I visited a pencil factory where people push 0.5 mm leads into mechanical pencils by hand, and the shifts can't be filled. They need a small four-axis SCARA assembly robot arm with a hand for the leads. Other tools will go on the same arm later. We would build 1,500 a year.

**Work**
- Payload 5 kg, with up to 0.1 kg m² about the tool's axis. Reach 450 mm, lift stroke 200 mm.
- Full speed: shoulder 450°/s, elbow 720°/s, lift 2,000 mm/s, tool 2,400°/s.
- The tool presses down with up to 98 N.
- It repeats to ±0.03 mm.
- The tool's axis must come within 150 mm of the shoulder's axis, and the arm must sweep at least 280°.
- The hand's tips work from 70 to 230 mm above the table.

**Fit**
- The table has four M10 threads on a 120 mm square and 170 mm square of free surface. Supply lines may leave at the back.
- Complete, at most 28 kg, as two people lift it over the line.
- Their tools have a 34 mm recess, four M5 threads on a 60 mm circle, and a 5 mm pin at (−28, 12) mm from the centre.
- On the outer of the two arms they want 19 signal wires and three air lines (two of 6 mm, one of 4 mm). Air is 5.9 bar at most.
- Nothing may hang beside the arms, where it would catch on the feeders.
- Our four-axis controller stands apart. It drives 200 V motors and also gives 24 V and 5 V, all through one cable.

**When things go wrong**
- If power or air fails, the tool may not fall and the lead may not drop. A fitter must be able to free the tool with the motors off.
- If control fails at full speed, the arm must stop itself and no piece may break off.

The hall is dry, with graphite dust. We are a robot builder with a light machine shop; our largest mill vise opens to 150 mm.

The designer's answer:

**What the lead and the 5 kg ask for**

The lead weighs nothing, so the later tools size the drives. Shaft, collars and flange add about 1.25 kg to the payload, so the lift carries 6.25 kg, or 61 N. At full stretch the 98 N push tilts the shoulder by 98 × 0.45 = 44 N m. The hardest blow is a runaway into an end stop.

**1. Two equal links, to reach in as well as out**

225 + 225 mm gives the 450 mm. Folded to 145°, the tool's axis comes in to 2 × 225 × sin 17.5° = 135 mm. Links of 250 and 200 mm folded as far would come in only to 143 mm. The 70 mm tool flange then leaves 100 mm free round the shoulder's axis, so the pedestal's rear box ends at 85 mm, with a 2 mm panel on it.

**2. Lift the shaft, not the arm**

The whole arm could ride up a column, but then about 18 kg would move. The lift's peak of 450 N would accelerate that at (450 − 177) / 18 = 15 m/s². With only the shaft moving it is (450 − 61) / 6.25 = 62 m/s². Both figures leave out the inertia of motor and nut.

One hollow 20 mm ball screw spline does both jobs: its screw nut lifts, and its spline nut turns the tool. The shaft has a 40 mm lead and a 14 mm bore for the gripper's hose.

**3. A stand that puts the tips at the right height**

With the pedestal 300 mm high, the tips would work from −43 to 157 mm above the table. A 100 mm stand brings them to 57–257 mm. Any stand from 73 to 113 mm would do. It is a 100 × 100 × 4 tube between two steel plates. These are 149 mm square, so that the vise takes them. A taller pedestal would need a taller die and core instead.

**4. Lines through the joints**

A hose loop from base to head would catch on the feeders. So both joints are hollow: strain wave reducers with a 29 mm bore, frameless motors round the same axis, and a fixed, lined tube that leaves 26 mm. Ten lines and the inner arm's earth wire fill 40 % of it.

The price is twist: 145° in 115 mm at the elbow is about 1,260° a metre. No jacketed cable is trusted with that, so the electric lines are loose fine-stranded cores in greased, braided sleeves, and the tubes are soft polyurethane.

The elbow's motor sits on its own axis. With its housing, hub and encoder this drive weighs about 2 kg and adds 2 × 0.225² = 0.1 kg m² to the shoulder's load of about 2.4. A belt from the pedestal would save that 4 % at most, but would fill the arm where the lines run.

**5. What each axis needs and gets**

- **Shoulder, 80:1.** 75 rpm × 80 = 6,000 rpm, the motor's limit. The motor could hold 1.25 × 80 = 100 N m; the reducer limits it to 63 N m, 137 at the peak. With some 3.6 kg m², rotor included, full speed takes 7.85 × 3.6 / 137 = 0.2 s.
- **Elbow, 50:1.** 120 rpm × 50 = 6,000 rpm. It gives 25 N m, 56 at the peak; with about 0.9 kg m² it also takes 0.2 s.
- **Lift, 20:35 belt.** A motor straight on the nut would give 2π × 0.64 / 0.04 = 100 N before losses, barely the 98 N push. The belt makes it 176 N, rated at 150. The nut turns at 3,000 rpm, or 3,400 while the tool turns too; the screw is good for 3,500, and the motor runs at 5,950.
- **Roll, 10:1 gearbox and 24:36 belt.** A belt alone would give 0.32 × 1.5 = 0.5 N m. With the gearbox it is 4.3 N m, 13 at the peak, which brings 0.1 kg m² to full speed in 41.9 × 0.1 / 13 = 0.32 s, without the motor's own inertia. The belt then pulls 13 / 0.0286 = 454 N of its 500. The ratio is exactly 15, so every turn of the tool has the same motor zero.

Crossed rollers in the reducers carry the tilt. Lift and roll have spring brakes, and a switch on the arm releases them. Shoulder and elbow turn about upright axes, so gravity doesn't move them.

**6. Stops that survive a runaway**

A cast lug under each link meets urethane blocks on an abutment of the link before, 2° past the range. The blocks are 18 mm thick at the shoulder and 16 at the elbow. A full-speed hit brings an estimated 110 J at the shoulder, with 24 kN on the block and 105 MPa at the lug's root, against a yield of 190 for A356 in the T6 temper. On the shaft, clamp collars backed by circlips work on urethane rings 2 mm past either end of the stroke, the lower collar through a rubber washer and a sleeve.

**7. A hand that holds without air**

A spring closes the gripper and air opens it, so the lead stays put when air fails. The tips are meshing Vs, which draw the lead to the middle. The hose stands in an upright arch over the hood, then runs down the shaft.

**Making**

- *Pedestal, inner arm, outer frame:* aluminium A356, gravity die cast. They must be heat-treated to T6, which the model doesn't name yet. At 1,500 a year a lasting die suits them, and the first two need sand cores for their hollows. This asks for draft and for 1.5 mm of stock on milled faces.
- *Hood and nose cover:* injection moulded ABS, 2.5 mm thick. Their screws have a nylon patch, as threadlocker cracks ABS.
- *Stand:* S235, welded; the plates are faced afterwards, so that weld distortion doesn't tilt the arm.
- *Panels, brackets, motor plates and plug guard:* laser-cut DC01, bent where needed, zinc plated. *Lids:* 5052 sheet.
- *Motor housings, caps, stop caps, stop sleeve, hand adapter:* turned 6061. *Nut bracket:* milled 6061. *Nut pulleys:* sawn from toothed 6061 bar.
- *Hubs, collars, tool flange:* turned C45. *Fingers:* laser-cut 304 with milled tips.
- *Cable liners, hose guide:* turned acetal. *Cable tubes:* sawn 304. *Gasket, stop washer:* die-cut NBR. *Circuit boards:* FR4.
- *Bought:* reducers, motors, encoders, screw spline, belts, motor pulleys, gripper, connectors, buffers, sponge seals.

**Assembly and service**

1. Weld and face the stand, press in its pins, bolt on the pedestal.
2. Build the shoulder drive on the bench and lower it in. Screw the inner arm to it.
3. Build the outer arm: elbow drive, spline nut and roll motor, then the shaft in its bracket, then the lift motor. Tension both belts.
4. Fit sleeve, nose cover and collars, then screw the outer arm on from below.
5. Draw in the finished and tested harness. Connect the service and rear panels; slack lets the rear one come out 120 mm. Plug in the controller's cable and screw the guard on over the plug.
6. Close lids and hood, and press the rubber ring in round the hose's union. Fit flange and hand, set the zeros, test brakes, earth and air.

For service the hood lifts off over the service panel once the rubber ring is slid up the hose and this is out of its union.

**Check against the brief**

Besides the tests and the sums still open below, three things hold up the release: a stop for the roll, which the model that follows doesn't have, the reducer maker's word on the shoulder's speed and on full-speed hits, and the buyer's word that his controller can do what is asked of it here: keep a zone free, cut a runaway roll, stop on stored charge, feed the release switch from a battery, and lock after a hit.

- Payload and inertia: the peak torques suffice by the sums above. Mean torque and heat over a working cycle, and the bearings' load and life, have still to be worked out; bearings to be tested.
- Reach and stroke: met, 450 mm and 200 mm.
- Speeds: to be tested. Shoulder, elbow and roll motors run at their 6,000 rpm limit, with no reserve, and the lift's has less than 1 %. Greased reducers of size 25 are often rated for only 5,600 rpm at the input, so the shoulder's must be cleared with its maker. If he refuses 6,000 rpm, it needs a 50:1 ratio, which makes 75 × 50 = 3,750 rpm, and its torque must be worked out again.
- 98 N push: the lift gives 150 N; the arm's deflection and the tilt on the reducers' bearings are to be tested.
- Repeatability ±0.03 mm: to be tested.
- Within 150 mm: met at 135 mm beside and in front, with the tips at 70 mm or higher. Behind the pedestal the main plug's guard and the cable need a zone that the controller keeps free. The 60 mm guard and the 70 mm tool flange ask for 130 mm, and the guard's feet for 141, so it is 150 mm wide; the 80° that the sweep may leave out span 2 × 135 × sin 40° = 174 mm there. The hand's breather elbow reaches 44 mm from the tool's axis and could touch the box's corner beside this zone, so it must be swivelled in along the flange's rim. The outer earth wire, left loose, stands out 54 mm from the middle and would ask for 2 × (54 + 35) = 178 mm, so it must be tied to the controller's cable behind the guard.
- Sweep 280°: met, 310°.
- Tip height: met, 57–257 mm.
- Table: met; the floor plate is 149 mm square, of 170 mm free, with four 12 mm holes on 120 mm.
- Vise: the stand's plates (149 mm), inner arm (124 mm) and outer frame (120 mm) go into its 150 mm. The pedestal's cast foot is 150 mm itself, so a milling fixture has to be designed for it.
- One cable: met; 16 motor cores, the earth wire and at most four encoder pairs take no more than 25 of the plug's 37 contacts, which leaves 12 or more for 24 V and 5 V.
- Mass: about 25.5 kg by estimate, against 28 kg. That is too close to call until all pieces are added up and the first robot is weighed.
- Tool interface, 19 wires, three air lines: met, with a 34 mm spigot, four M5 clearance holes on 60 mm, a 5 mm hole at (−28, 12), a 19-contact socket, and unions for 6, 6 and 4 mm. The unions take 10 bar; the tubes must be ordered for at least 5.9.
- Nothing beside the arms: met, as the lines run inside and the hose above. The harness's life isn't known until it is tested at full twist.
- Power failure: to be tested. The brakes close in about 20 ms, in which a tool at rest falls up to 2 mm; one on its way down at full speed runs on by 40 mm or more. So the controller brings lift and roll to rest on stored charge, and holds them until the brakes have closed: once the screw nut is braked, each turn of the tool moves it 40 mm up or down.
- Freeing the tool: met with the motors off. The release switch needs the controller's 24 V, and without it a trapped hand would stay trapped. So in a power cut a 24 V battery of 1.2 Ah in the controller's cabinet feeds the switch; the two brakes draw 0.6 A, which it gives for over an hour. A loaded tool sinks once they are released, so it must be held first; a warning beside the switch isn't in the model yet.
- Air failure: met by the spring. This hand is for leads, not for 5 kg.
- Graphite dust: to be tested. Graphite conducts, and the hood alone would leave it three ways to the boards: a 3.5 mm gap round the upper buffer ring, the hole round the hose's union, and a 0.5 mm gap round the service panel. So sponge rubber closes all three: a ring on the stop cap, on which the hood's funnel stands, a ring pressed into the hole, and a strip round the panel's edge.
- Runaway: **missed on the roll**, which has no end stop of its own and may turn until the power is cut. A monitor apart from the motion control cuts it once the roll leaves its range; whether the brake can take ½ × 0.1 × 41.9² = 88 J has to be tested. So has the run-on: even at 13 N m it is 88 / 13 = 6.8 rad, over a turn, which twists the hose and moves the tool some 40 mm along the braked screw nut. A stop that lets the roll make its two turns and then holds it has still to be worked out. The tool can also strike at the live plug behind the pedestal, so a guard of 4 mm steel covers the plug's top and sides. Its back is open for the live cable, and there a runaway elbow can still bring the tool in; whether guard, cable, hand and shaft all hold in a full-speed blow must be tested too. On the other axes the castings, in T6, hold by estimate, to be tested. The reducers are safe only up to about 105°/s and 85°/s; a harder hit may make one jump a tooth, and it must then be renewed. So after any hit the controller locks automatic running until the zero has been checked. Whether a reducer stays whole in a full-speed hit is a question for its maker.

design.py (build123d, millimetres) builds the pieces and their assembly, and ends with product, the parts list, where each made piece names the folder of its shop programs. Its other words: bodies: what moves as one, the first standing still; joins: how the copies of a body hold; joints: a tree, each at 0 in the pose drawn; stops: copies that meet at the end of a range; couples: gears, screws, belts and cables; cables: drawn only; order: each copy with the way it comes from, and how far; show: about six seconds of the product at work; stands: false if it is held, hung or bolted down; mounted: what a wall, door or bench holds; slack: loose by nature, but captive; carries: the load of its use; yearly: how many are made in a year; spec: the ratings, loads, sizes and flows of such a product; drives: what moves each axis; tools: tool points with their payload; unit: two parts of one bought reducer or screw. Part 1 of 5:

FILE: design.py
"""Four-axis SCARA assembly robot: 5 kg, 450 mm reach, 200 mm stroke, on a steel stand, with a hand for pencil leads.

In the pieces of each link, +X points along the link toward the tool and +Z points up.
"""
import functools
import math
from types import SimpleNamespace as Sizes

from build123d import *


# ---- Axes ----
INNER_L, OUTER_L = 225, 225
SHOULDER_RANGE, ELBOW_RANGE, ROLL_RANGE, STROKE = 155, 145, 360, 200
SHOULDER_POSE, ELBOW_POSE, LIFT_POSE = 3, -6, 23  # degrees from straight ahead; mm under the top of the stroke
OVERTRAVEL = 2  # degrees or mm from the end of a range to its buffer
LIFT_ENDS = [LIFT_POSE - STROKE - OVERTRAVEL, LIFT_POSE + OVERTRAVEL]

# ---- Shop standards ----
PITCH = {3: 0.5, 4: 0.7, 5: 0.8, 10: 1.5}
CLEAR = {3: 3.4, 4: 4.5, 5: 5.5, 10: 12}
COUNTERBORE = {3: 6, 4: 8, 5: 9}
DEPTH = Sizes(flange=9, buffer=7, panel=7.5, earth=7.5, lid=7, clip=8.5, housing=7, ledge=10, cover=7, cap=6.5, foot_dowel=9, ledge_dowel=8)  # of blind holes
WASHER = {4: Sizes(bore=4.3, d=9, t=0.8), 10: Sizes(bore=10.5, d=20, t=2)}  # ISO 7089
SPRING_WASHER = Sizes(bore=4.6, d=7.6, t=0.9)  # DIN 127 B, pressed flat
CLINCH, STUD_D = Sizes(hole=4.2, shank=0.9, d=6.3, t=1.5), 4  # self-clinching nut M3 and stud M4
EDGE, BORE_EDGE, PIN_EDGE = 0.5, 1, 0.3  # lead-in chamfers
DIAMOND = Sizes(width=0.8, angle=60, play=0.02)  # a diamond pin's head: across its relief, as a part of the diameter; between its flanks; off its diameter
PIN_COLLAR, PIN_SEAT = (1.5, 1), (1.8, 1.1)  # its collar, and the counterbore that shuts this in between the two pieces: wider than the pin, and high
PLAY = 0.04  # comes off a pilot's diameter
BOND = 0.05  # glue gap on a diameter
PRESS = 0.02  # comes off the hole that keeps a dowel
DRAFT, SHUT_OFF = 2, 5  # degrees; the second where the halves of a mould shut on each other
CAST_R = 3
STOCK = 1.5  # on cast faces that are machined

# ---- Stand ----
STAND_H, STAND_T, STAND_R = 100, 11.5, 4
STAND_PLATE = 149  # just under the foot's size, so that the vise takes it
STAND_FACING = 0.5  # comes off each plate after welding
COLUMN, COLUMN_WALL, COLUMN_R = 100, 4, 8
STAND_VENT = 60  # in the top plate only

# ---- Pedestal; origin under the middle of its foot ----
PEDESTAL_H = 300
FOOT, FOOT_T, FOOT_R = 150, 17.5, 10
FOOT_BOLTS = [(x, y) for x in (-60, 60) for y in (-60, 60)]
FOOT_SEAT_Z, FOOT_SEAT_FROM, FOOT_SEAT_D, FOOT_SEAT_H = 14, (62, 81), 63, 5
FOOT_NOTCH, FOOT_NOTCH_R = (32, 3, 8), 6  # wide, high and deep, for a lifting bar
FOOT_DOWELS, FOOT_DOWEL, FOOT_DOWEL_L = [(0, -68), (0, 68)], 6, 16  # the first is round, the second a diamond pin
WAIST = [(66, 0), (59.5, 100), (56, 215), (58, 252), (68, 282)]  # radius at each height
RING_R, RING_Z = 73, 284
PEDESTAL_WALL, DECK_T = 9, 15
BACK_WALL, BACK_BOSS = PEDESTAL_WALL - STOCK, (8, 4)  # with its stock, the box's back is cast as thick as the other walls; a boss behind each of the panel's screws, across and high
BOX_BACK, BOX_HALF, BOX_H, BOX_R = 85, 48, 262, 6  # box and panel stay inside the 100 mm that the tool flange leaves free round the shoulder's axis
STOP_BRACKET = Sizes(half=20, back=110, end_z=287, flare=18, wall=9, room=[(35, DECK_T), (55, DECK_T), (62, 11), (93, 11)])  # hollow, under the shoulder's abutment: its deck's thickness so far behind the axis; it slopes down to the box at 45 degrees
STOP_BLOCK = (14, 35)  # the abutment is milled from a cast block: half its width, and where it begins
WINDOW_HALF, WINDOW_Z, WINDOW_R = 32, (30, 238), 8
REAR_PANEL, REAR_PANEL_R, REAR_PANEL_Z, REAR_PANEL_T = (90, 236), 5, 134, 2
GASKET_W, GASKET_T, GASKET_PLAY, GASKET_SEAT = 4.2, 1.5, 0.3, 1.2  # squeezed by a fifth when the panel bears on the casting
REAR_SCREWS = [(y, z) for y in (-40, 40) for z in (0, 104)]  # from the panel's middle
GUARD_SCREWS = [(y, z) for y in (-40, 40) for z in (-104, -67)]  # hold the plug's guard, and the panel under it
PLUG_GUARD = Sizes(t=4, half=26, top=29, low=-31, foot=18, length=64)  # sheet; half the room in it; its top, its lower edge and its feet's upper edge from the plug's axis; out from the panel

# ---- Rear panel, from its middle; a socket spanner goes on every nut ----
MAIN_SOCKET_AT, USER_IN_AT, EARTH_AT = (0, -79), (14, 3), (24, -42)
EARTH_STUDS = {"supply": ((27.5, -96), 90), "elbow": ((23.5, -55), -90), "shoulder": ((-23.5, -55), -90), "arm": ((-27.5, -96), 90)}  # inside, and the way each tag points
AIR_IN_AT = [(-15, 0), (0, -17), (-20, -27), (20, -27)]
AIR_TUBES = [6, 6, 4, 4]
SPACER_AT, SPACER = (6, -46), (8, 40)  # carries the harness clip; across flats and long
BATTERY_BOARD, BATTERY_BOARD_AT = (56, 84), (0, 59)
BATTERY_HOLES = [(x, y) for x in (-23.5, 23.5) for y in (-37.5, 37.5)]
BATTERY_PLUGS = {"in": (0, -37.5), "trunk": (0, -28), "shoulder": (0, 38)}
CELLS, CELL_HOLE, CELL_HOLE_AT = [(-9.5, 5), (9.5, 5)], 2.6, (6, 23.25)  # AA holders, Keystone 2460
BOARD_T, BOARD_HOLE, STANDOFF_D, STANDOFF_H = 1.6, 3.2, 4.2, 8
USER_THREAD, LAMP_THREAD, SWITCH_THREAD, PANEL_PLAY = 18, 22, 12, 0.3
MAIN_BARREL, MAIN_THREAD, MAIN_FLANGE = 36, 34, (45, 3)  # the main socket's square flange is screwed on, so that the plug's coupling can't turn it
MAIN_SCREWS = [(x, y) for x in (-17.5, 17.5) for y in (-17.5, 17.5)]
UNION_THREAD, UNION_FLATS, UNION_IN, UNION_OUT = {6: 14, 4: 12}, {6: 17, 4: 14}, -19, 9  # push-in bulkhead unions, as KQ2E06 and KQ2E04
MAIN_BORE, MAIN_PIN, MAIN_KEY, USER_BACK = 28, 1.6, (3, 2.4), -12

# ---- Strain wave reducers; origin on the flange's seat, output up ----
SHOULDER_GEAR = Sizes(ratio=80, flange=115, flange_t=9, pcd=102, screw=4, body=90, depth=27.5, out_z=21, out_d=76, out_pcd=57, out_n=16)
ELBOW_GEAR = Sizes(ratio=50, flange=95, flange_t=8, pcd=84, screw=3, body=74, depth=25.5, out_z=19, out_d=62, out_pcd=53, out_n=12)
GEAR_SCREWS, GEAR_BORE, GEAR_SHAFT = 12, 29, 35
INPUT_D, INPUT_PCD, INPUT_SCREWS, INPUT_OUT = 42, 35.5, 6, 6
OUTPUT_PROUD, OUTPUT_SEAT = 3, 2
SEAL, SEAL_GROOVE = (42, 1.5), (42, 2, 1.15)  # O-ring, bore and cord; its groove's bore, width and depth

# ---- Joint motor; origin on the housing's face, +Z away from the reducer ----
MOTOR_PILOT, MOTOR_PILOT_H = 74, 3
HOUSING_FLANGE, HOUSING_FLANGE_T, HOUSING_PCD, HOUSING_SCREWS = 89.5, 6, 83, 8
HOUSING_D, HOUSING_H, HOUSING_THROAT = 76.5, 61, 67.5
STATOR_D, STATOR_BORE, STATOR_Z, END_WINDING, AIR_GAP, ROTOR_BORE = 70, 51, 18, 5, 0.6, 42
SHOULDER_STACK, ELBOW_STACK, STATOR_SLOTS, ROTOR_POLES = 18, 10, 18, 20
MAGNET_OVERHANG, LEAD_R = 2, 30
HUB_FACE = MOTOR_PILOT_H + INPUT_OUT
HUB_COLLAR, HUB_PILOT_H, HUB_H = 47, 4, 41.5
ENCODER_RING = Sizes(d=50, pilot=1.5, web=2.5, rim=3)  # its web lies on the hub's end, under the hub's screws
ENCODER_HEAD, ENCODER_GAP, ENCODER_R = (30, 51, 6), 0.5, 20.5
CAP_Z, CAP_TOP = HUB_H + ENCODER_RING.web + ENCODER_RING.rim + ENCODER_GAP + ENCODER_HEAD[2], 64
CAP_SCREW_Z, CAP_SCREW_ANGLES = 57, (0, 120, 240)
ENCODER_SCREWS = [(0, -ENCODER_R), (0, ENCODER_R)]
ENCODER_OUTLET, LEAD_HOLE, CAP_EARTH = (14.5, -14.5), 7, (-12, -18)
TUBE_D, TUBE_WALL, TUBE_L = 28, 0.5, 110
TUBE_Z, LINING_WALL, LINING_PROUD = CAP_TOP - 3.5 - TUBE_L, 0.4, 1
LINER_D, LINER_L, LINER_SEAT = 33, 12.5, (39, 2)  # its flange lies shut in between arm and reducer
LINER_BEARING, LINER_BORE, LINER_FLARE = (TUBE_D + 0.3, 9), 26, 2  # carries the tube's free end, and opens to a bell mouth
ANCHOR_SCREWS, ANCHOR_X, ANCHOR = [(-23, -8.5), (-23, 8.5)], -13, (24, 27, 14, 2)  # foot width, height, tongue width, sheet
WRAP_Z, WRAP_L, WRAP_SQUEEZE, TIE_W, TIE_PITCH = 18, 14, 0.3, 4.8, 7  # two ties press a rubber wrap round the bundle onto the anchor's tongue
MOTOR_SOCKET, MOTOR_PLUG = (11, 18), (8.4, 9, 14)  # square and high; the plug's nose, square and long, and its grip
SOCKET_AT, SOCKET_ENTRY_Z = (-23, 19), 4.5  # beside the lead's hole; the lead comes in at its side
LEAD_D, LEAD_LOOP = 4, 60  # the shoulder motor's lead hangs so far under its cap
LATCH = Sizes(barb=0.7, ramp=2, z=14, arm=1, width=5)

# ---- Inner arm; origin on the shoulder's output face ----
SHOULDER_R, ELBOW_R = 62, 54
ARM_BOTTOM, ARM_PARTING, ARM_TOP, ARM_ROUND = -OUTPUT_SEAT, 8, 45, 6
ELBOW_FACE = 45
NECK_R, NECK_TOP, NECK_BORE = 52.3, 62, 96.5
ARM_WALL, ARM_SKIN, ARM_DECK = 8, 5, 8
HATCH_D, HATCH_L, LID_D, LID_SEAT, LID_T, LID_R = 70, 85, 88, 88.6, 2, 39.5
GATE_FLAT = 1  # where the gate is milled off the rear end
SPOT_D = 68  # under the heads of the output screws
RIB_X, RIB_W, RIB_TOP, RIB_POCKET = 85, 24, 14, (30, 68, 8)  # from wall to wall behind the lug; its top is faced for the harness guide and the earth tag
ROOF_X, ROOF_T = 131, 9.5  # from here to the elbow the roof is thicker, under the abutment
ARM_EARTH_Y = -26

# ---- Outer arm; origin on the elbow reducer's seat ----
FRAME_BOTTOM, SEAM, LIP_TOP, FRAME_FLOOR = 1, 38, 41, 6
HALF, BULGE_R, BULGE_TAPER, BULGE_L = 50, 60, 7, 130
FRAME_SIDE = [(46.5, FRAME_BOTTOM), (48.8, 19), (HALF, SEAM)]
FRAME_BULGE = [(53, FRAME_BOTTOM), (57.8, 19), (BULGE_R, SEAM)]
COVER_WALL, COVER_PLAY, LIP_T = 2.5, 0.4, 3.6
ELBOW_BOSS_R, ELBOW_BOSS_TOP = 47, ELBOW_GEAR.depth - MOTOR_PILOT_H
NOSE_BOSS_R, NOSE_BOSS_Z, NOSE_BOSS_DRAFT = 42, -17, 7
ROLL_LEDGE_Z, ROLL_LEDGE_X, ROLL_LEDGE_HALF, ROLL_LEDGE_IN, ROLL_LEDGE_R = 28, (46, 104), 40, 28.5, 4
LEDGE_Z, LEDGE_END, LEDGE_IN, LEDGE_OUT = 42, 201, 34, 45.5
EAR_ANGLES, EAR_W, EAR_T, EAR_TOP, HOOD_SCREW_Z = (135, 225), 12, 8, 56, 50
GATE_POCKET = (11, 0.8)  # in the frame's seam at the rear, wide and deep: it takes the stub of the hood's gate
PAD_W, PAD_PLAY = 10, 0.1  # under the covers' screws
GAUGE_PORTS, GAUGE_DEPTH = [(145, 14), (140, 25)], 20  # plugged ports for the tension gauge, one for each belt

# ---- End stops: a wedge-shaped lug under each arm meets urethane blocks on the flanks of a like abutment, which is cast on the link before ----
LUG_PAD = Sizes(size=(56, 72), x=79, t=1.5)  # thickens the outer frame's floor round its lug
SHOULDER_STOP = Sizes(reach=SHOULDER_RANGE, gap=SHOULDER_GEAR.out_z + ARM_BOTTOM, r=90, length=38, t=18, draft=0)  # between the links; a block's middle and sizes; the abutment's draft
ELBOW_STOP = Sizes(reach=ELBOW_RANGE, gap=ELBOW_GEAR.out_z + FRAME_BOTTOM - LUG_PAD.t, r=74, length=38, t=16, draft=DRAFT)
WEDGE_H, WEDGE_R = 17, 2.5
BUFFER_H, BUFFER_SEAT, BUFFER_SCREWS = 14, 4, [(-8, 0), (8, 0)]  # the screws only keep a block in place; their heads lie deeper than it is ever squeezed

# ---- Hood and nose cover ----
HOOD_SIDE = [(HALF, SEAM), (46, 110), (40.5, 190)]
HOOD_BULGE = [(BULGE_R, SEAM), (59, 68), (53, 78), (43, 80)]
HOOD_CREST = [(-60, 182), (60, 175.5), (278, 114.5)]
HOOD_REAR, HOOD_ROUND = -9, 8
FUNNEL_D, FUNNEL_Z, FUNNEL_DRAFT = 47, 97, 4
FUNNEL_SEAL, RISER_SEAL, SERVICE_SEAL = (51, 44), (4, 13), (2, 3)  # sponge rubber, as pressed: across and bore, soft enough to give way to a squeezed buffer; from and to, over the riser's top; wide and high
RECESS_Z, RECESS_HALF, RECESS_FRONT, RECESS_R = 170, 31, 46, 6  # an open well, so that the hood lifts off over the service panel
SERVICE_T, SERVICE_PLAY, SERVICE_LEG = 1.5, 0.5, 22
SERVICE_SCREW_X, SERVICE_SCREW_DROP = (-1, 32), 16
LAMP_AT, SWITCH_AT, USER_OUT_AT = (-14, -13), (14, -14), (-10, 17)
AIR_OUT_AT = [(34, 11), (34, -11), (14, 15)]
LAMP_D, LAMP_H = 29, 27
NOSE_SIDE = [(45, FRAME_BOTTOM), (42, -24), (35, -50), (22, -65)]  # a barrel down to a crease, then a cone
NOSE_HOLE, NOSE_SCREW_Z, NOSE_SCREW_ANGLES = 37, -7, (140, 220)

# ---- Ball screw spline; heights in the outer arm ----
SHAFT_D, SHAFT_BORE, SHAFT_Z, SHAFT_END, LEAD = 20, 14, (-159, 304), 63, 40
TRACK_W, TRACK_DEPTH, SPLINES = 3, 1, (60, 180, 300)
SHAFT_FLAT, SET_SCREW_L = (1, 12), 10  # deep and long, for the tool flange's set screw
NUT_D, NUT_PILOT, NUT_FLANGE, NUT_FLANGE_T, NUT_RING_H, NUT_PCD, NUT_FACE_PCD, NUT_SCREWS = 43.5, 56, 72, 6, 21, 64, 34, 6
SPLINE_NUT_Z = (-41, 9)  # with its wipers
SCREW_NUT_Z = (38.5, 84)
STOP_CAP = Sizes(d=76, pilot=2, flange=6, tube=51, bore=45, lid=4, hole=22, top=89)  # one stands on the screw nut's bearing, one hangs under the spline nut's
LIFT_BUFFER = Sizes(d=40, bore=21, h=12)
CIRCLIP = Sizes(groove=19, slot=1.3, t=1.2, back=2.6, lug=4, gap=3.6, hole=2)  # DIN 471, 20 x 1.2
SLEEVE_D, SLEEVE_FOOT, SLEEVE_BORE, SLEEVE_END = 33, (36, 7), 22, -80
SLEEVE_HEAD = 3  # as wide as the buffer ring that it bears on, inside the nose cover
COLLAR_D, COLLAR_H, STOP_WASHER_D, WASHER_T = 42, 20, 30, 3
CLAMP_X, CLAMP_SEAT, SLIT = 14, 5, 2

# ---- Belt drives, HTD 5M (ISO 13050) ----
BELT_PITCH, BELT_LAND, BELT_BACK = 5, 0.57, 1.2
TOOTH_R, TOOTH_H, TOOTH_FILLET = 1.5, 2.06, 0.43  # of the belt
GROOVE_D, GROOVE_DEPTH, GROOVE_FLARE, TIP_R = 3.1, 2.15, 6, 0.5  # of a pulley, the close form for positioning: round root, flanks that open by so many degrees, rounded tips
ROLL_BELT = Sizes(teeth=92, width=15, nut=36, motor=24, z=17)  # with the gearbox a whole ratio, so that every turn of the shaft has the same zero
LIFT_BELT = Sizes(teeth=68, width=9, nut=35, motor=20, z=33.5)
PULLEY_MARGIN, PULLEY_FLANGE_T, PULLEY_BORE, PULLEY_WEB = 0.5, 1.2, 25, 6
LIFT_MOTOR = Sizes(frame=60, flange_t=8, pilot=50, pilot_h=3, pcd=70, screw=4, shaft=14, shaft_l=30, key=5, gearbox=0, stator=52, brake=30, encoder=22)
ROLL_MOTOR = Sizes(frame=42, flange_t=7, pilot=35, pilot_h=2.5, pcd=50, screw=3, shaft=13, shaft_l=23, key=5, gearbox=32, stator=48, brake=28, encoder=20)
GEARBOX_RATIO, KEY_L, PULLEY_SET_SCREW = 10, 16, (4, 5)
PULLEY_BOND = 0.025  # play of the gearbox's pulley on its shaft; retaining compound fills it and the keyway, so the key can't rock
BELT_SLACK = 7  # the lift motor goes in so much nearer to the nut
PLATE_TRAVEL, TAB_W = 4, 11
BRACKET_BACK, BRACKET_HALF, BRACKET_T, BRACKET_R = 53, 46, 18, 4
LIFT_PLATE = Sizes(t=4, tab=18, bolt_z=13, back=30, front=31, half=45, slots=(-14, 16), slot_y=39, z=LEDGE_Z, bolt=16, wall=OUTER_L - BRACKET_BACK)
ROLL_PLATE = Sizes(t=3, tab=13.5, bolt_z=9.5, back=22, front=22, half=39, slots=(-14, 0), slot_y=33.5, z=ROLL_LEDGE_Z, bolt=10, wall=ROLL_LEDGE_X[1])
BRACKET_SCREWS = [(x, y) for x in (-47.5, -29.5) for y in (-39, 39)]
BRACKET_DOWELS, BRACKET_DOWEL, BRACKET_EAR_X = [(-38.5, -39), (-38.5, 39)], 4, -13
BRACKET_DOWEL_L, BRACKET_PIN_L = 16, 14  # the first is round, the second a diamond pin

# ---- Junction on the elbow motor's cap ----
JUNCTION_SCREWS, JUNCTION_HALF, JUNCTION_X, JUNCTION_H = [(28, -10), (28, 10)], 36, (-14, 40), 72
JUNCTION_T, JUNCTION_NOTCH, JUNCTION_MID = 1.5, (21, 24), (13, 39)
JUNCTION_BOARD, JUNCTION_HOLES = (54, 46), [(x, y) for x in (-22.5, 11) for y in (-18.5, 18.5)]
JUNCTION_PLUGS = {"trunk": (-14, 2), "elbow": (1, -12), "lamp": (-12.5, 17.5), "switch": (-1, 18.5), "roll encoder": (22.5, 15.5), "lift encoder": (22.5, 2), "roll brake": (22.5, -9), "lift brake": (22.5, -17)}
POWER_BLOCK, POWER_BLOCK_SCREWS, KEY_HOLE, PLUG_H = (44, 22, 12), [(0, -15.5), (0, 15.5)], 5, 6

# ---- Tool flange and hand; heights from the flange's face ----
FLANGE_Z, FLANGE_D, FLANGE_T, FLANGE_H, FLANGE_HUB = -157, 70, 8, 27, 42
FLANGE_SPIGOT, FLANGE_SPIGOT_H, FLANGE_PCD, FLANGE_PIN, FLANGE_PIN_AT = 34, 2, 60, 5, (-28, 12)
AIR_PORT_AT, ADAPTER_T, ADAPTER_DOWEL_L = (0, -29), 8, 12
GRIPPER_PORT_AT, AIR_WAY, AIR_WAY_Z, AIR_PLUG_DEPTH, PORT_HOLE, PORT_SEAL = (16, -9.5), 3.3, -4.5, 5.1, 2.5, (7, 0.8)  # the spring's room breathes through the adapter
AIR_SPOT_D, AIR_SPOT_DEPTH = 5, 1.8  # a spot face in the rim, square to the air way
GRIPPER_X, GRIPPER, GRIPPER_SCREW_Y = 22, (22, 28, 20), 8
JAW, JAW_TRAVEL, JAW_SCREWS = (15, 13, 20), 2, [(8, -5.5), (8, -14.5)]
HAND_DOWEL, JAW_DOWELS, GRIPPER_DOWELS = (2.5, 8), [(3.5, -3.5), (3.5, -16.5)], [(29, -10), (29, 10)]
FINGER_L, FINGER_T, FINGER_ROOT, FINGER_TIP, FINGER_RELIEF = 66, 4, 3.5, 2.2, 0.3
V_FLOOR, V_PROUD, V_ROWS, V_PITCH, V_NOTCH, V_NOTCH_R = 0.2, 0.9, 4, 3, 4, 1  # the tips' V, behind and beyond the middle, and its rows of teeth

# ---- The gripper's hose: an upright arch from a union behind the shaft, then down its bore ----
HOSE_D, HOSE_ARCH, GRIPPER_INLET_Z = 4, 24, -15
RISER_AT, RISER = (-37, 15), Sizes(t=2, width=20, top=139, leg=94, screw_z=51, screws=(-5, 5), hole=17.5)  # from the shaft's axis
GUIDE_FLANGE, GUIDE_L, GUIDE_BORE, GUIDE_BEAD, GUIDE_PLAY = (19, 1.5), 18, 10, (14.6, 2.5), 0.2
GUIDE_SLIT, GUIDE_SLIT_L = 1.5, 16.5  # two slits across the guide's end

# ---- Harness: the diameters of its lines, in their order round the user's cable ----
LINES = {"air 1": 6, "air 3": 4, "air 4": 4, "signal": 5, "earth": 3.4, "elbow": 5, "lift": 5, "roll": 5, "air 2": 6}
USER_D, BUNDLE_D, BUNDLE_BEND, BEND = 7, 20, 30, 3.05  # the last in diameters of a line
CLIP_BAND, CLIP_W, CLIP_EAR, LOOSE_CLIP = 1.4, 12, 8, 25  # nylon P-clips; the one in the inner arm is wider than the bundle
BOND_D = 2.8  # the inner arm's own earth wire, which lies outside the other one
ARM_RUN_Z = (12.5, 34)  # the bundle runs straight through the inner arm: its height at the elbow's axis and at the shoulder's
LOOP_X, LOOP_Z = 36, 14  # the slack: a hanging loop in the pedestal

UP = (Align.CENTER, Align.CENTER, Align.MIN)
DOWN = (Align.CENTER, Align.CENTER, Align.MAX)
FLIP = Rot(180, 0, 0)


def polar(r, angle):
    return r * math.cos(math.radians(angle)), r * math.sin(math.radians(angle))


def angle_of(x, y):
    return math.degrees(math.atan2(y, x))


def ring(pcd, count, start=0):
    return [polar(pcd / 2, start + k * 360 / count) for k in range(count)]


def lean(height, angle=DRAFT):
    return height * math.tan(math.radians(angle))


def on_top(points, z):
    return [Pos(x, y, z) for x, y in points]


def from_below(points, z):
    return [Pos(x, y, z) * FLIP for x, y in points]


def radial(r, z, angle, x=0):
    """A place on a round wall, with +Z pointing outward."""
    return Pos(x, 0, z) * Rot(0, 0, angle) * Pos(r, 0, 0) * Rot(0, 90, 0)


def sideways(x, y, z):
    """A place on a side wall, with +Z pointing away from the middle."""
    return Pos(x, y, z) * Rot(-90 if y > 0 else 90, 0, 0)


def pitch_r(teeth):
    return teeth * BELT_PITCH / (2 * math.pi)


def centres(belt):
    """The distance between the pulleys that a belt's length gives."""
    b = belt.teeth * BELT_PITCH - math.pi * (pitch_r(belt.nut) + pitch_r(belt.motor))
    return round((b + math.sqrt(b * b - 8 * (pitch_r(belt.nut) - pitch_r(belt.motor)) ** 2)) / 4, 1)


def slots_of(plate):
    return [(x, side * plate.slot_y) for x in plate.slots for side in (-1, 1)]


def shifted(points, dx, dy=0):
    return [(x + dx, y + dy) for x, y in points]


LIFT_X, ROLL_X = OUTER_L - centres(LIFT_BELT), OUTER_L - centres(ROLL_BELT)
CLIP_AT, ARM_EARTH = (RIB_X, LOOSE_CLIP / 2 + CLIP_EAR), (RIB_X, ARM_EARTH_Y)
HATCH_SCREWS = [polar(LID_R, 135), polar(LID_R, 225), (HATCH_L / 2, -LID_R), (HATCH_L / 2, LID_R), *((HATCH_L + x, y) for x, y in (polar(LID_R, -45), polar(LID_R, 45)))]
LID_SCREWS = ring(2 * LID_R, 4, 45)
NUT_RING, NUT_FACE_RING = ring(NUT_PCD, NUT_SCREWS), ring(NUT_FACE_PCD, NUT_SCREWS)
HOUSING_RING = ring(HOUSING_PCD, HOUSING_SCREWS, 22.5)
FLANGE_RING = ring(FLANGE_PCD, 4, 45)


# ---- Features that many pieces share ----
def rod(d, z0, z1, mode=Mode.ADD):
    with Locations((0, 0, min(z0, z1))):
        Cylinder(d / 2, abs(z1 - z0), align=UP, mode=mode)


def bore(d, z0, z1):
    rod(d, z0, z1, Mode.SUBTRACT)


def seat(d, depth, edge=EDGE):
    """A bore down from the current places, with a lead-in."""
    bore(d, -depth, 0)
    Cone(d / 2, d / 2 + edge, edge, align=DOWN, mode=Mode.SUBTRACT)


def neck(d, z0, z1):
    """A groove round the Z axis, down to a diameter."""
    with BuildSketch(Plane.XY.offset(z0), mode=Mode.PRIVATE) as section:
        Circle(d)
        Circle(d / 2, mode=Mode.SUBTRACT)
    extrude(section.sketch, z1 - z0, mode=Mode.SUBTRACT)


def tap_drill(m):
    return m - PITCH[m]


def tap_depth(m, depth):
    return depth + 3 * PITCH[m]


def tapped(m, depth):
    """A blind thread down from the current places."""
    bore(m, -depth, 0)
    bore(tap_drill(m), -tap_depth(m, depth), 0)


def cone(r0, z0, r1, z1, mode=Mode.ADD):
    with Locations((0, 0, z0)):
        Cone(r0, r1, z1 - z0, align=UP, mode=mode)


def stepped(z, steps, inside=False):
    """The outline (r, z) of turned steps (diameter, end) that start at z, with a chamfer on every outer corner."""
    out, points = -EDGE if inside else EDGE, []
    for k, (d, end) in enumerate(steps):
        proud = [not 0 <= j < len(steps) or (d - steps[j][0]) * out > 4 * EDGE**2 for j in (k - 1, k + 1)]
        points += [(d / 2 - out, z), (d / 2, z + EDGE)] if proud[0] else [(d / 2, z)]
        points += [(d / 2, end - EDGE), (d / 2 - out, end)] if proud[1] else [(d / 2, end)]
        z = end
    return points


def outlines(z, outside, inside):
    return stepped(z, outside), stepped(z, inside, True)


def turned(outside, inside):
    """The half section between two outlines, to be revolved about Z."""
    return Plane.XZ * Face(Wire.make_polygon(outside + inside[::-1]))


def half_section(side, round_at=None, radius=0):
    """The face between the Z axis and an arc through three points (r, z), on the +Y side."""
    with BuildSketch(Plane.YZ) as section:
        with BuildLine():
            ThreePointArc(*side)
            Polyline(side[-1], (0, side[-1][1]), (0, side[0][1]), side[0])
        make_face()
        if radius:
            fillet(section.vertices().sort_by_distance(side[round_at])[0], radius)
    return section.sketch.face()


def barrel(section, x0, x1):
    """A half section swept round a slot from x0 to x1."""
    with BuildPart() as body:
        revolve(Pos(x0, 0, 0) * section, Axis((x0, 0, 0), (0, 0, 1)), 180)
        revolve(Pos(x1, 0, 0) * section, Axis((x1, 0, 0), (0, 0, -1)), 180)
        extrude([Pos(x0, 0, 0) * section, Pos(x0, 0, 0) * Rot(0, 0, 180) * section], x1 - x0, dir=(1, 0, 0))
    return body.part


def teardrop(section):
    """A half section swept round the elbow, and on along two flanks that run into the arm's sides."""
    with BuildPart() as body:
        revolve(Rot(0, 0, -BULGE_TAPER) * section, Axis.Z, 180 + 2 * BULGE_TAPER)
        extrude(Rot(0, 0, -BULGE_TAPER) * section, BULGE_L, dir=(*polar(1, -BULGE_TAPER), 0))
        extrude(Rot(0, 0, 180 + BULGE_TAPER) * section, BULGE_L, dir=(*polar(1, BULGE_TAPER), 0))
    return body.part


def side_r(side, z):
    """The radius of an arc through three points (r, z) at a height."""
    arc = Edge.make_three_point_arc(*side)
    return arc.arc_center.X + math.sqrt(arc.radius**2 - (z - arc.arc_center.Y) ** 2)


def inset(side, wall):
    return [(r - wall, z) for r, z in side]


def slot_face(d, x0, x1, z):
    with BuildSketch(Plane.XY.offset(z)) as plan:
        with Locations(((x0 + x1) / 2, 0)):
            SlotCenterToCenter(x1 - x0, d)
    return plan.sketch


def bent_leg(width, height, t):
    """A leg folded up, with an inner radius of t, from a sheet whose flat ends at x = 0."""
    with BuildPart() as leg:
        with BuildSketch(Plane.XZ):
            with BuildLine():
                CenterArc((0, 2 * t), 2 * t, -90, 90)
                Polyline((2 * t, 2 * t), (2 * t, height), (t, height), (t, 2 * t))
                CenterArc((0, 2 * t), t, -90, 90)
                Line((0, t), (0, 0))
            make_face()
        extrude(amount=width / 2, both=True)
    return leg.part


def stop_angle(stop):
    """From the middle of a lug or abutment to the middle plane of a buffer that lies between the two."""
    return (180 - stop.reach - OVERTRAVEL) / 2


def wedge_plan(stop, draft=0, inward=0):
    """The root of a lug or abutment that lies toward +X from its joint's axis."""
    back = stop.t / 2 - lean(stop.gap / 2, draft)
    flank = shifted([polar(r, stop_angle(stop)) for r in (stop.r - stop.length / 2 - inward, stop.r + stop.length / 2)], *polar(back, stop_angle(stop) - 90))
    with BuildSketch() as plan:
        Polygon(*[(x, -y) for x, y in flank], *flank[::-1], align=None)
        fillet(plan.vertices(), WEDGE_R)
    return plan.sketch


def stop_wedge(stop, draft, inward=0):
    """A lug or abutment on z = 0, with the fillet at its root and a skirt that sinks into the casting."""
    with BuildPart() as wedge:
        extrude(wedge_plan(stop, draft, inward), WEDGE_H, taper=draft)
        with BuildSketch():
            offset(wedge_plan(stop, draft, inward), CAST_R + 0.5)
        extrude(amount=-1)
        fillet([edge for wire in wedge.faces().filter_by(Plane.XY).sort_by(Axis.Z)[1].inner_wires() for edge in wire.edges()], CAST_R)
    return wedge.part


def buffer_seats(stop, abutment):
    """The middles of an abutment's flanks, with +Z pointing out of them."""
    return [abutment * Rot(0, 0, side * stop_angle(stop)) * Pos(stop.r, -side * stop.t / 2, stop.gap / 2) * Rot(side * (stop.draft - 90), 0, 0) for side in (-1, 1)]


def buffer_holes(seats):
    return [flank * Pos(x, y, 0) for flank in seats for x, y in BUFFER_SCREWS]


SHOULDER_ABUTMENT, ELBOW_ABUTMENT = Pos(0, 0, PEDESTAL_H) * Rot(0, 0, 180), Pos(INNER_L, 0, ARM_TOP) * Rot(0, 0, 180)
SHOULDER_BUFFERS, ELBOW_BUFFERS = buffer_seats(SHOULDER_STOP, SHOULDER_ABUTMENT), buffer_seats(ELBOW_STOP, ELBOW_ABUTMENT)


# ---- Stand and pedestal ----
def stand_plate_outline():
    with BuildSketch() as outline:
        RectangleRounded(STAND_PLATE, STAND_PLATE, STAND_R)
        Circle(STAND_VENT / 2, mode=Mode.SUBTRACT)
    return outline.sketch


def make_stand_plate():
    with BuildPart() as plate:
        extrude(stand_plate_outline(), STAND_T)
        with Locations(*FOOT_BOLTS):
            bore(10, 0, STAND_T)
        with Locations(*FOOT_DOWELS):
            bore(FOOT_DOWEL - PRESS, 0, STAND_T)
        with Locations(FOOT_DOWELS[1]):
            bore(FOOT_DOWEL + PIN_SEAT[0], STAND_T - PIN_SEAT[1], STAND_T)
    return plate.part


def floor_plate_outline():
    with BuildSketch() as outline:
        RectangleRounded(STAND_PLATE, STAND_PLATE, STAND_R)
        pierce((CLEAR[10], FOOT_BOLTS))
    return outline.sketch


def make_floor_plate():
    return sheet(floor_plate_outline(), STAND_T)


def make_stand_column():
    with BuildPart() as column:
        with BuildSketch():
            RectangleRounded(COLUMN, COLUMN, COLUMN_R)
            RectangleRounded(COLUMN - 2 * COLUMN_WALL, COLUMN - 2 * COLUMN_WALL, COLUMN_R - COLUMN_WALL, mode=Mode.SUBTRACT)
        extrude(amount=STAND_H - 2 * STAND_T)
    return column.part


def box_section(x, half, z0, z1, radius):
    with BuildSketch(Plane.YZ.offset(x)) as section:
        with Locations((0, (z0 + z1) / 2)):
            RectangleRounded(2 * half, z1 - z0, radius)
    return section.sketch


def bracket_section(x, top, wall=0):
    """The bracket under the shoulder's abutment, so far behind the axis; with its wall, the room in it."""
    run = STOP_BRACKET.back - x
    return box_section(-x, STOP_BRACKET.half + lean(run, STOP_BRACKET.flare) - wall, STOP_BRACKET.end_z - run + wall * math.sqrt(2), top, 2 if wall else CAST_R)


@functools.cache
def pedestal_outside():
    """The casting's outside, with stock under the foot, on the ring, round the abutment and on the back. The die parts at x = 0."""
    top, back, slope = PEDESTAL_H + STOCK, BOX_BACK + STOCK, lean(FOOT / 2)
    with BuildPart() as body:
        with BuildSketch(Plane.XY.offset(-10)):
            with BuildLine():
                Polyline(*[(x, y * (FOOT / 2 - lean(abs(x), 1))) for x, y in ((-FOOT / 2, -1), (0, -1), (FOOT / 2, -1), (FOOT / 2, 1), (0, 1), (-FOOT / 2, 1))], close=True)
            plan = make_face()
            fillet([v for v in plan.vertices() if abs(v.X) > 1], FOOT_R)
        extrude(amount=FOOT_T + 10)
        with BuildSketch(Plane.XZ):
            Polygon((-FOOT / 2, FOOT_T - slope), (-FOOT / 2, -10), (FOOT / 2, -10), (FOOT / 2, FOOT_T - slope), (0, FOOT_T), align=None)
        extrude(amount=FOOT, both=True, mode=Mode.INTERSECT)
        with BuildSketch(Plane.XZ) as section:
            with BuildLine():
                ThreePointArc(*WAIST[:3])
                ThreePointArc(*WAIST[2:])
                Polyline(WAIST[-1], (RING_R, RING_Z), (RING_R, top + 5), (0, top + 5), (0, -10), (WAIST[0][0], -10), WAIST[0])
            make_face()
            Rectangle(WAIST[0][0] + 5.2, FOOT_T - slope - 0.2, align=(Align.MIN, Align.MIN))
            fillet(section.vertices().sort_by_distance((WAIST[0][0], FOOT_T))[0], 2 * CAST_R)
            fillet(section.vertices().sort_by_distance((RING_R, RING_Z))[0], 2)
        revolve(axis=Axis.Z)
        loft([box_section(-10, BOX_HALF + lean(back - 10), -16, BOX_H + 12, BOX_R), box_section(-back, BOX_HALF, -16, BOX_H, BOX_R)])
        loft([bracket_section(x, top + 10) for x in (STOP_BLOCK[1], STOP_BRACKET.back)])
        with BuildSketch(Plane.XZ):  # draft of the two end faces
            Polygon((-120, -STOCK + lean(120 - back, 1)), (0, -STOCK - lean(back, 1)), (120, -STOCK + lean(120 - back, 1)), (120, top - lean(120 - RING_R, 1)), (0, top + lean(RING_R, 1)), (-120, top - lean(120 - RING_R, 1)), align=None)
        extrude(amount=FOOT, both=True, mode=Mode.INTERSECT)
        loft([box_section(-x, STOP_BLOCK[0] + lean(STOP_BRACKET.back - x, 1), PEDESTAL_H - CAST_R, top + WEDGE_H + lean(STOP_BRACKET.back - x, 1), CAST_R) for x in (STOP_BLOCK[1], STOP_BRACKET.back)])
    return body.part


@functools.cache
def pedestal_core():
    """The sand core, with prints through the foot, the reducer's bore and the rear window."""
    side, under = inset(WAIST, PEDESTAL_WALL), PEDESTAL_H - DECK_T
    throat, back = SHOULDER_GEAR.body / 2 - 2, BOX_BACK - BACK_WALL
    with BuildPart() as core:
        with BuildSketch(Plane.XZ) as section:
            with BuildLine():
                ThreePointArc(*side[:3])
                ThreePointArc(*side[2:])
                Polyline(side[-1], (side[-1][0] - 4, under), (throat, under), (throat, PEDESTAL_H + 30), (0, PEDESTAL_H + 30), (0, -30), (side[0][0], -30), side[0])
            make_face()
            fillet(section.vertices().sort_by_distance(side[-1])[:2], 3)
        revolve(axis=Axis.Z)
        loft([box_section(-10, BOX_HALF - PEDESTAL_WALL + lean(back - 10), 10, BOX_H + 4, BOX_R), box_section(-back, BOX_HALF - PEDESTAL_WALL, 10, BOX_H - PEDESTAL_WALL, BOX_R)])
        fillet(core.faces().sort_by(Axis.X)[0].edges(), CAST_R)
        boss([rear(*at, -BACK_WALL) * FLIP for at in REAR_SCREWS + GUARD_SCREWS], *BACK_BOSS)
        loft([bracket_section(x, PEDESTAL_H - deck, STOP_BRACKET.wall) for x, deck in STOP_BRACKET.room], ruled=True)
        loft([box_section(-back + 1, WINDOW_HALF + 0.4, WINDOW_Z[0] - 0.4, WINDOW_Z[1] + 0.4, WINDOW_R), box_section(-BOX_BACK - 25, WINDOW_HALF - 0.8, WINDOW_Z[0] + 0.8, WINDOW_Z[1] - 0.8, WINDOW_R)])
    return core.part


def rear(across, up, out=0):
    """A place on the pedestal's back, from the rear panel's middle, with +Z pointing rearward."""
    return Location(Plane((-BOX_BACK - out, -across, REAR_PANEL_Z + up), x_dir=(0, -1, 0), z_dir=(-1, 0, 0)))


def window_plan(grow):
    with BuildSketch() as plan:
        RectangleRounded(2 * (WINDOW_HALF + grow), WINDOW_Z[1] - WINDOW_Z[0] + 2 * grow, WINDOW_R + grow)
    return plan.sketch


def make_pedestal():
    with BuildPart() as milled:  # what is left when foot, ring, abutment and back are milled
        Box(300, 300, PEDESTAL_H, align=UP)
        add(SHOULDER_ABUTMENT * stop_wedge(SHOULDER_STOP, SHOULDER_STOP.draft))
        with Locations((-BOX_BACK, 0, 0)):
            Box(300, 300, BOX_H + STOCK, align=(Align.MAX, Align.CENTER, Align.MIN), mode=Mode.SUBTRACT)
    with BuildPart() as pedestal:
        add(pedestal_outside())
        add(pedestal_core(), mode=Mode.SUBTRACT)
        add(milled.part, mode=Mode.INTERSECT)
        with Locations((0, 0, PEDESTAL_H)):
            seat(SHOULDER_GEAR.body, DECK_T + 1, BORE_EDGE)
        with Locations(*on_top(ring(SHOULDER_GEAR.pcd, GEAR_SCREWS), PEDESTAL_H)):
            tapped(SHOULDER_GEAR.screw, DEPTH.flange)
        with Locations(*buffer_holes(SHOULDER_BUFFERS)):
            tapped(3, DEPTH.buffer)
        with BuildSketch(Plane.XY.offset(FOOT_SEAT_Z)):  # seats of the four bolts
            with GridLocations(2 * FOOT_SEAT_FROM[0] + 40, 2 * FOOT_SEAT_FROM[1], 2, 2):
                SlotCenterToCenter(40, FOOT_SEAT_D)
        extrude(amount=FOOT_SEAT_H, mode=Mode.SUBTRACT)
        with Locations(*FOOT_BOLTS):
            bore(CLEAR[10], 0, FOOT_SEAT_Z)
        with Locations(*from_below(FOOT_DOWELS, 0)):
            seat(FOOT_DOWEL, DEPTH.foot_dowel)
        with BuildSketch():
            with Locations((FOOT / 2, 0)):
                RectangleRounded(2 * FOOT_NOTCH[2], FOOT_NOTCH[0], FOOT_NOTCH_R)
        extrude(amount=FOOT_NOTCH[1], mode=Mode.SUBTRACT)
        extrude(rear(0, 0) * window_plan(GASKET_W + GASKET_PLAY), -GASKET_SEAT, mode=Mode.SUBTRACT)
        with Locations(*[rear(*at) for at in REAR_SCREWS + GUARD_SCREWS]):
            tapped(4, DEPTH.panel)
    return pedestal.part


# ---- Inner arm ----
def arm_plan(less, z):
    r0, r1 = SHOULDER_R - less, ELBOW_R - less
    angle = math.degrees(math.acos((r0 - r1) / INNER_L))
    (x0, y0), (x1, y1) = polar(r0, angle), polar(r1, angle)
    with BuildSketch(Plane.XY.offset(z)) as plan:
        with BuildLine():
            ThreePointArc((x0, y0), (-r0, 0), (x0, -y0))
            Line((x0, -y0), (INNER_L + x1, -y1))
            ThreePointArc((INNER_L + x1, -y1), (INNER_L + r1, 0), (INNER_L + x1, y1))
            Line((INNER_L + x1, y1), (x0, y0))
        make_face()
    return plan.sketch


@functools.cache
def inner_arm_outside():
    with BuildPart() as body:
        extrude(arm_plan(0, ARM_PARTING), ARM_TOP - ARM_PARTING, taper=DRAFT)
        extrude(arm_plan(lean(ARM_PARTING - ARM_BOTTOM, 3 * DRAFT), ARM_BOTTOM), ARM_PARTING - ARM_BOTTOM, taper=-3 * DRAFT)
        ends = body.edges().group_by(Axis.Z)
        fillet(ends[0] + ends[-1], ARM_ROUND)
        add(Pos(0, 0, ARM_BOTTOM) * FLIP * stop_wedge(SHOULDER_STOP, DRAFT))
        add(ELBOW_ABUTMENT * stop_wedge(ELBOW_STOP, ELBOW_STOP.draft, 2 * CAST_R))  # runs into the neck
        with Locations((INNER_L, 0, 0)):  # the neck hides the elbow reducer's flange
            cone(NECK_R, ARM_TOP - ARM_ROUND, NECK_R - lean(NECK_TOP - ARM_TOP + ARM_ROUND, 1.5), NECK_TOP)
            cone(NECK_BORE / 2 - 2, ELBOW_FACE + OUTPUT_SEAT + STOCK, NECK_BORE / 2 - 1, NECK_TOP, Mode.SUBTRACT)
    return body.part


def boss(places, d, height):
    """Leaves room in a core for round bosses with draft and a fillet at their root."""
    root = d / 2 + lean(height, 3 * DRAFT)
    with BuildPart(mode=Mode.PRIVATE) as shape:
        with BuildSketch(Plane.XZ) as section:
            Polygon((0, -1), (root + 2, -1), (root + 2, 0), (root, 0), (d / 2, height), (0, height), align=None)
            fillet(section.vertices().sort_by_distance((root, 0))[0], 2)
        revolve(axis=Axis.Z)
    with Locations(*places):
        add(shape.part, mode=Mode.SUBTRACT)


@functools.cache
def inner_arm_core():
    """The sand core, with prints through the hatch and the elbow's lid."""
    floor, ceiling = ARM_BOTTOM + ARM_SKIN, ARM_TOP - ARM_SKIN
    with BuildPart() as core:
        extrude(arm_plan(ARM_WALL, floor), ceiling - floor, dir=(0, 0, 1), taper=DRAFT)
        ends = core.edges().group_by(Axis.Z)
        fillet(ends[0] + ends[-1], 3)
        boss([Pos(0, 0, floor)], LID_D, ARM_DECK + STOCK - floor)
        boss(from_below([(INNER_L, 0)], ceiling), HATCH_D + 6, ceiling - ELBOW_FACE + ARM_DECK + STOCK)
        boss(on_top(shifted(LID_SCREWS, INNER_L), floor) + from_below(HATCH_SCREWS, ceiling), 8.4, 7)
        with BuildSketch(Plane.XZ) as rib:
            root = RIB_W / 2 + lean(RIB_TOP + STOCK - floor, 3 * DRAFT)
            side = [(root + CAST_R, floor - 1), (root + CAST_R, floor), (root, floor), (RIB_W / 2, RIB_TOP + STOCK)]
            Polygon(*shifted(side + [(-x, z) for x, z in side[::-1]], RIB_X), align=None)
            fillet(rib.vertices().sort_by_distance((RIB_X, floor))[:2], CAST_R)
            Polygon((ROOF_X - ROOF_T, ARM_TOP), (ROOF_X, ARM_TOP - ROOF_T), (INNER_L, ARM_TOP - ROOF_T), (INNER_L, ARM_TOP), align=None)
        extrude(amount=SHOULDER_R, both=True, mode=Mode.SUBTRACT)
        extrude(slot_face(HATCH_D, 0, HATCH_L, ceiling - 1), 26, taper=DRAFT)
        with Locations((INNER_L, 0, 0)):
            cone(HATCH_D / 2 - lean(26), floor - 25, HATCH_D / 2, floor + 1)
    return core.part


def output_seat(gear, through):
    """Down from the current place: pilot, O-ring groove, screw holes and the liner's bore for a reducer's output."""
    seat(gear.out_d, OUTPUT_SEAT)
    with Locations((0, 0, -OUTPUT_SEAT)):
        bore(LINER_D, -through, 0)
        bore(LINER_SEAT[0], -LINER_SEAT[1], 0)
        add(Solid.make_cylinder(SEAL_GROOVE[0] / 2 + SEAL_GROOVE[1], SEAL_GROOVE[2], Plane.XY.reverse()) - Solid.make_cylinder(SEAL_GROOVE[0] / 2, SEAL_GROOVE[2], Plane.XY.reverse()), mode=Mode.SUBTRACT)
        with Locations(*ring(gear.out_pcd, gear.out_n)):
            bore(CLEAR[4], -through, 0)


def make_inner_arm():
    with BuildPart() as arm:
        add(inner_arm_outside())
        add(inner_arm_core(), mode=Mode.SUBTRACT)
        with Locations(Pos(0, 0, ARM_BOTTOM) * FLIP):
            output_seat(SHOULDER_GEAR, ARM_DECK)
        bore(SPOT_D, ARM_DECK, ARM_DECK + 3)
        split(bisect_by=Plane.YZ.offset(GATE_FLAT - SHOULDER_R))
        with Locations((INNER_L, 0, 0)):
            bore(NECK_BORE, ELBOW_FACE + OUTPUT_SEAT, NECK_TOP)
            with Locations((0, 0, ELBOW_FACE + OUTPUT_SEAT)):
                output_seat(ELBOW_GEAR, ARM_DECK)
            bore(SPOT_D, ELBOW_FACE - ARM_DECK - 3, ELBOW_FACE - ARM_DECK)
            bore(LID_SEAT, ARM_BOTTOM, ARM_BOTTOM + LID_T)
            with Locations(*from_below(LID_SCREWS, ARM_BOTTOM + LID_T)):
                tapped(3, DEPTH.lid)
        extrude(slot_face(LID_SEAT, 0, HATCH_L, ARM_TOP - LID_T), LID_T, mode=Mode.SUBTRACT)
        with Locations(*on_top(HATCH_SCREWS, ARM_TOP - LID_T)):
            tapped(3, DEPTH.lid)
        with Locations(*buffer_holes(ELBOW_BUFFERS)):
            tapped(3, DEPTH.buffer)
        with BuildSketch(Plane.XY.offset(RIB_TOP)):
            with Locations((RIB_X, 0)):
                RectangleRounded(*RIB_POCKET)
        extrude(amount=STOCK, mode=Mode.SUBTRACT)
        with Locations((*CLIP_AT, RIB_TOP)):
            tapped(5, DEPTH.clip)
        with Locations((*ARM_EARTH, RIB_TOP)):
            tapped(4, DEPTH.earth)
    return arm.part


# ---- Outer arm ----
HOUSING_SPOT = HOUSING_FLANGE + 1.5
LIP_HALF, LIP_R = HALF - COVER_WALL - COVER_PLAY, BULGE_R - COVER_WALL - COVER_PLAY

@functools.cache
def frame_outside():
    with BuildPart() as body:
        add(barrel(half_section(FRAME_SIDE, 0, 1.5), 0, OUTER_L))
        add(teardrop(half_section(FRAME_BULGE, 0, 1.5)))
        cone(ELBOW_GEAR.flange / 2 + 0.5, -STOCK, ELBOW_GEAR.flange / 2 + 1, FRAME_BOTTOM)
        with Locations((OUTER_L, 0, 0)):
            cone(NOSE_BOSS_R - lean(FRAME_BOTTOM - NOSE_BOSS_Z + STOCK, NOSE_BOSS_DRAFT), NOSE_BOSS_Z - STOCK, NOSE_BOSS_R, FRAME_BOTTOM)
        with BuildSketch(Plane.XY.offset(FRAME_BOTTOM)):
            with Locations((LUG_PAD.x, 0)):
                RectangleRounded(*LUG_PAD.size, 2 * CAST_R)
        extrude(amount=-LUG_PAD.t, taper=15)
        add(Pos(0, 0, FRAME_BOTTOM - LUG_PAD.t) * FLIP * stop_wedge(ELBOW_STOP, DRAFT))
    return body.part


def ledge_plan(z, x0, x1, y0, y1):
    """A pair of ledges along the side walls; their inner edges run from y0 to y1."""
    with BuildSketch(Plane.XY.offset(z)) as plan:
        for side in (-1, 1):
            with BuildLine():
                Polyline((x0, side * LEDGE_OUT), (x0, side * y0), (x1, side * y1), (x1, side * LEDGE_OUT), close=True)
            make_face()
        fillet([v for v in plan.vertices() if abs(v.Y) < LEDGE_OUT - 1], 3)
    return plan.sketch.faces().sort_by(Axis.Y)


def ledges(top, x0, x1, y0, y1):
    grow = lean(top + STOCK - FRAME_FLOOR + 1)
    with BuildPart() as pair:
        for low, high in zip(ledge_plan(FRAME_FLOOR - 1, x0 - grow, x1 + grow, y0 - grow, y1 - grow), ledge_plan(top + STOCK, x0, x1, y0, y1)):
            loft([low, high], ruled=True)
    return pair.part


LOW_LEDGE = (ROLL_LEDGE_Z, ELBOW_BOSS_R - 12, ROLL_LEDGE_X[1] + 6, ROLL_LEDGE_IN, ROLL_LEDGE_IN)
HIGH_LEDGE = (LEDGE_Z, ROLL_LEDGE_X[1] - STOCK, LEDGE_END, ROLL_LEDGE_IN + 0.6, LEDGE_IN)


@functools.cache
def frame_tub():
    """The room in the frame, as the die's core forms it round the elbow's boss and the ledges."""
    deck = ELBOW_BOSS_TOP + STOCK
    with BuildPart() as tub:
        extrude(slot_face(2 * (LIP_HALF - LIP_T - lean(LIP_TOP - FRAME_FLOOR)), 0, OUTER_L, FRAME_FLOOR), LIP_TOP - FRAME_FLOOR, taper=-DRAFT)
        cone(ELBOW_BOSS_R + 1, FRAME_FLOOR - 1, ELBOW_BOSS_R, deck, Mode.SUBTRACT)
        Box(2 * LOW_LEDGE[1] + 4, 2 * BULGE_R, deck, align=UP, mode=Mode.SUBTRACT)
        cone(LIP_R - LIP_T - 1.5, deck, LIP_R - LIP_T, LIP_TOP)
        add([ledges(*LOW_LEDGE), ledges(*HIGH_LEDGE)], mode=Mode.SUBTRACT)
        fillet(tub.faces().sort_by(Axis.Z)[0].edges(), 2)
    return tub.part


@functools.cache
def frame_casting():
    with BuildPart() as casting:
        add(frame_outside())
        with BuildSketch(Plane.XY.offset(SEAM)):
            with Locations((-LIP_R - PAD_PLAY, 0)):
                RectangleRounded(GATE_POCKET[0], GATE_POCKET[0], 1, align=(Align.MAX, Align.CENTER))
        extrude(amount=-GATE_POCKET[1], taper=SHUT_OFF, mode=Mode.SUBTRACT)
        extrude(slot_face(2 * LIP_HALF, 0, OUTER_L, SEAM), LIP_TOP - SEAM, taper=3)
        add(teardrop(Plane.YZ * Face(Wire.make_polygon([(0, SEAM), (LIP_R, SEAM), (LIP_R - lean(LIP_TOP - SEAM, 3), LIP_TOP), (0, LIP_TOP)]))))
        add(frame_tub(), mode=Mode.SUBTRACT)
        add(ledges(*HIGH_LEDGE))
        for angle in EAR_ANGLES:  # carry the hood's rear screws
            turn = Rot(0, 0, angle) * Pos(LIP_R - 0.3 - EAR_T / 2, 0, 0)
            loft([turn * ear_face(ELBOW_BOSS_TOP, 1), turn * ear_face(EAR_TOP, 0)], ruled=True)
        cone(ELBOW_GEAR.body / 2 - 2.5, -STOCK, ELBOW_GEAR.body / 2 - 1.5, ELBOW_BOSS_TOP + STOCK, Mode.SUBTRACT)
        with Locations((OUTER_L, 0, 0)):
            cone(NUT_PILOT / 2 - 2.5, NOSE_BOSS_Z - STOCK, NUT_PILOT / 2 - 1.5, FRAME_FLOOR, Mode.SUBTRACT)
    return casting.part


def ear_face(z, grow):
    with BuildSketch(Plane.XY.offset(z)) as plan:
        with Locations((-0.7 * grow, 0)):
            RectangleRounded(EAR_T + 2 * grow, EAR_W + 2 * grow, 2.5)
    return plan.sketch.face()


FRAME_THREADS = {
    "lift": [(LIFT_X + x, y) for x, y in slots_of(LIFT_PLATE)],
    "roll": [(ROLL_X + x, y) for x, y in slots_of(ROLL_PLATE)],
    "bracket": [(OUTER_L + x, y) for x, y in BRACKET_SCREWS],
    "dowels": [(OUTER_L + x, y) for x, y in BRACKET_DOWELS],
    "nut": [(OUTER_L + x, y) for x, y in NUT_RING],
}
EAR_HOLES = [radial(LIP_R, HOOD_SCREW_Z, angle) for angle in EAR_ANGLES]
NOSE_HOLES = [radial(NOSE_BOSS_R, NOSE_SCREW_Z, angle, OUTER_L) for angle in NOSE_SCREW_ANGLES]
GAUGE_HOLES = [sideways(x, -side_r(FRAME_SIDE, z), z) for x, z in GAUGE_PORTS]


def make_outer_frame():
    with BuildPart() as frame:
        add(frame_casting())
        bore(ELBOW_GEAR.flange + 6, -STOCK, 0)
        with Locations(FLIP):
            seat(ELBOW_GEAR.body, ELBOW_BOSS_TOP, BORE_EDGE)
        with Locations(*from_below(ring(ELBOW_GEAR.pcd, GEAR_SCREWS), 0)):
            tapped(ELBOW_GEAR.screw, DEPTH.flange)
        bore(HOUSING_SPOT, ELBOW_BOSS_TOP, LEDGE_Z)
        with Locations(*on_top(HOUSING_RING, ELBOW_BOSS_TOP)):
            tapped(3, DEPTH.housing)
        with Locations(Pos(OUTER_L, 0, NOSE_BOSS_Z) * FLIP):
            bore(2 * NOSE_BOSS_R + 4, 0, STOCK)
            seat(NUT_PILOT, FRAME_FLOOR - NOSE_BOSS_Z, BORE_EDGE)
        with Locations(*from_below(FRAME_THREADS["nut"], NOSE_BOSS_Z)):
            tapped(4, DEPTH.flange)
        with BuildSketch(Plane.XY.offset(ROLL_LEDGE_Z)):
            with Locations((sum(ROLL_LEDGE_X) / 2, 0)):
                RectangleRounded(ROLL_LEDGE_X[1] - ROLL_LEDGE_X[0], 2 * ROLL_LEDGE_HALF, ROLL_LEDGE_R)
        extrude(amount=20, mode=Mode.SUBTRACT)
        with Locations((ROLL_LEDGE_X[0], 0, LEDGE_Z)):
            Box(OUTER_L, 2 * HALF, STOCK, align=(Align.MIN, Align.CENTER, Align.MIN), mode=Mode.SUBTRACT)
        with Locations(*on_top(FRAME_THREADS["roll"], ROLL_LEDGE_Z), *on_top(FRAME_THREADS["lift"] + FRAME_THREADS["bracket"], LEDGE_Z)):
            tapped(4, DEPTH.ledge)
        with Locations(*on_top(FRAME_THREADS["dowels"], LEDGE_Z)):
            seat(BRACKET_DOWEL - PRESS, DEPTH.ledge_dowel, PIN_EDGE)
        with Locations((*FRAME_THREADS["dowels"][1], LEDGE_Z)):
            bore(BRACKET_DOWEL + PIN_SEAT[0], -PIN_SEAT[1], 0)
        with Locations(*EAR_HOLES):
            bore(3, -EAR_T - 2, 0)
        with Locations(*NOSE_HOLES):
            tapped(3, DEPTH.cover)
        with Locations(*GAUGE_HOLES):
            bore(5, -GAUGE_DEPTH, 1)
    return frame.part
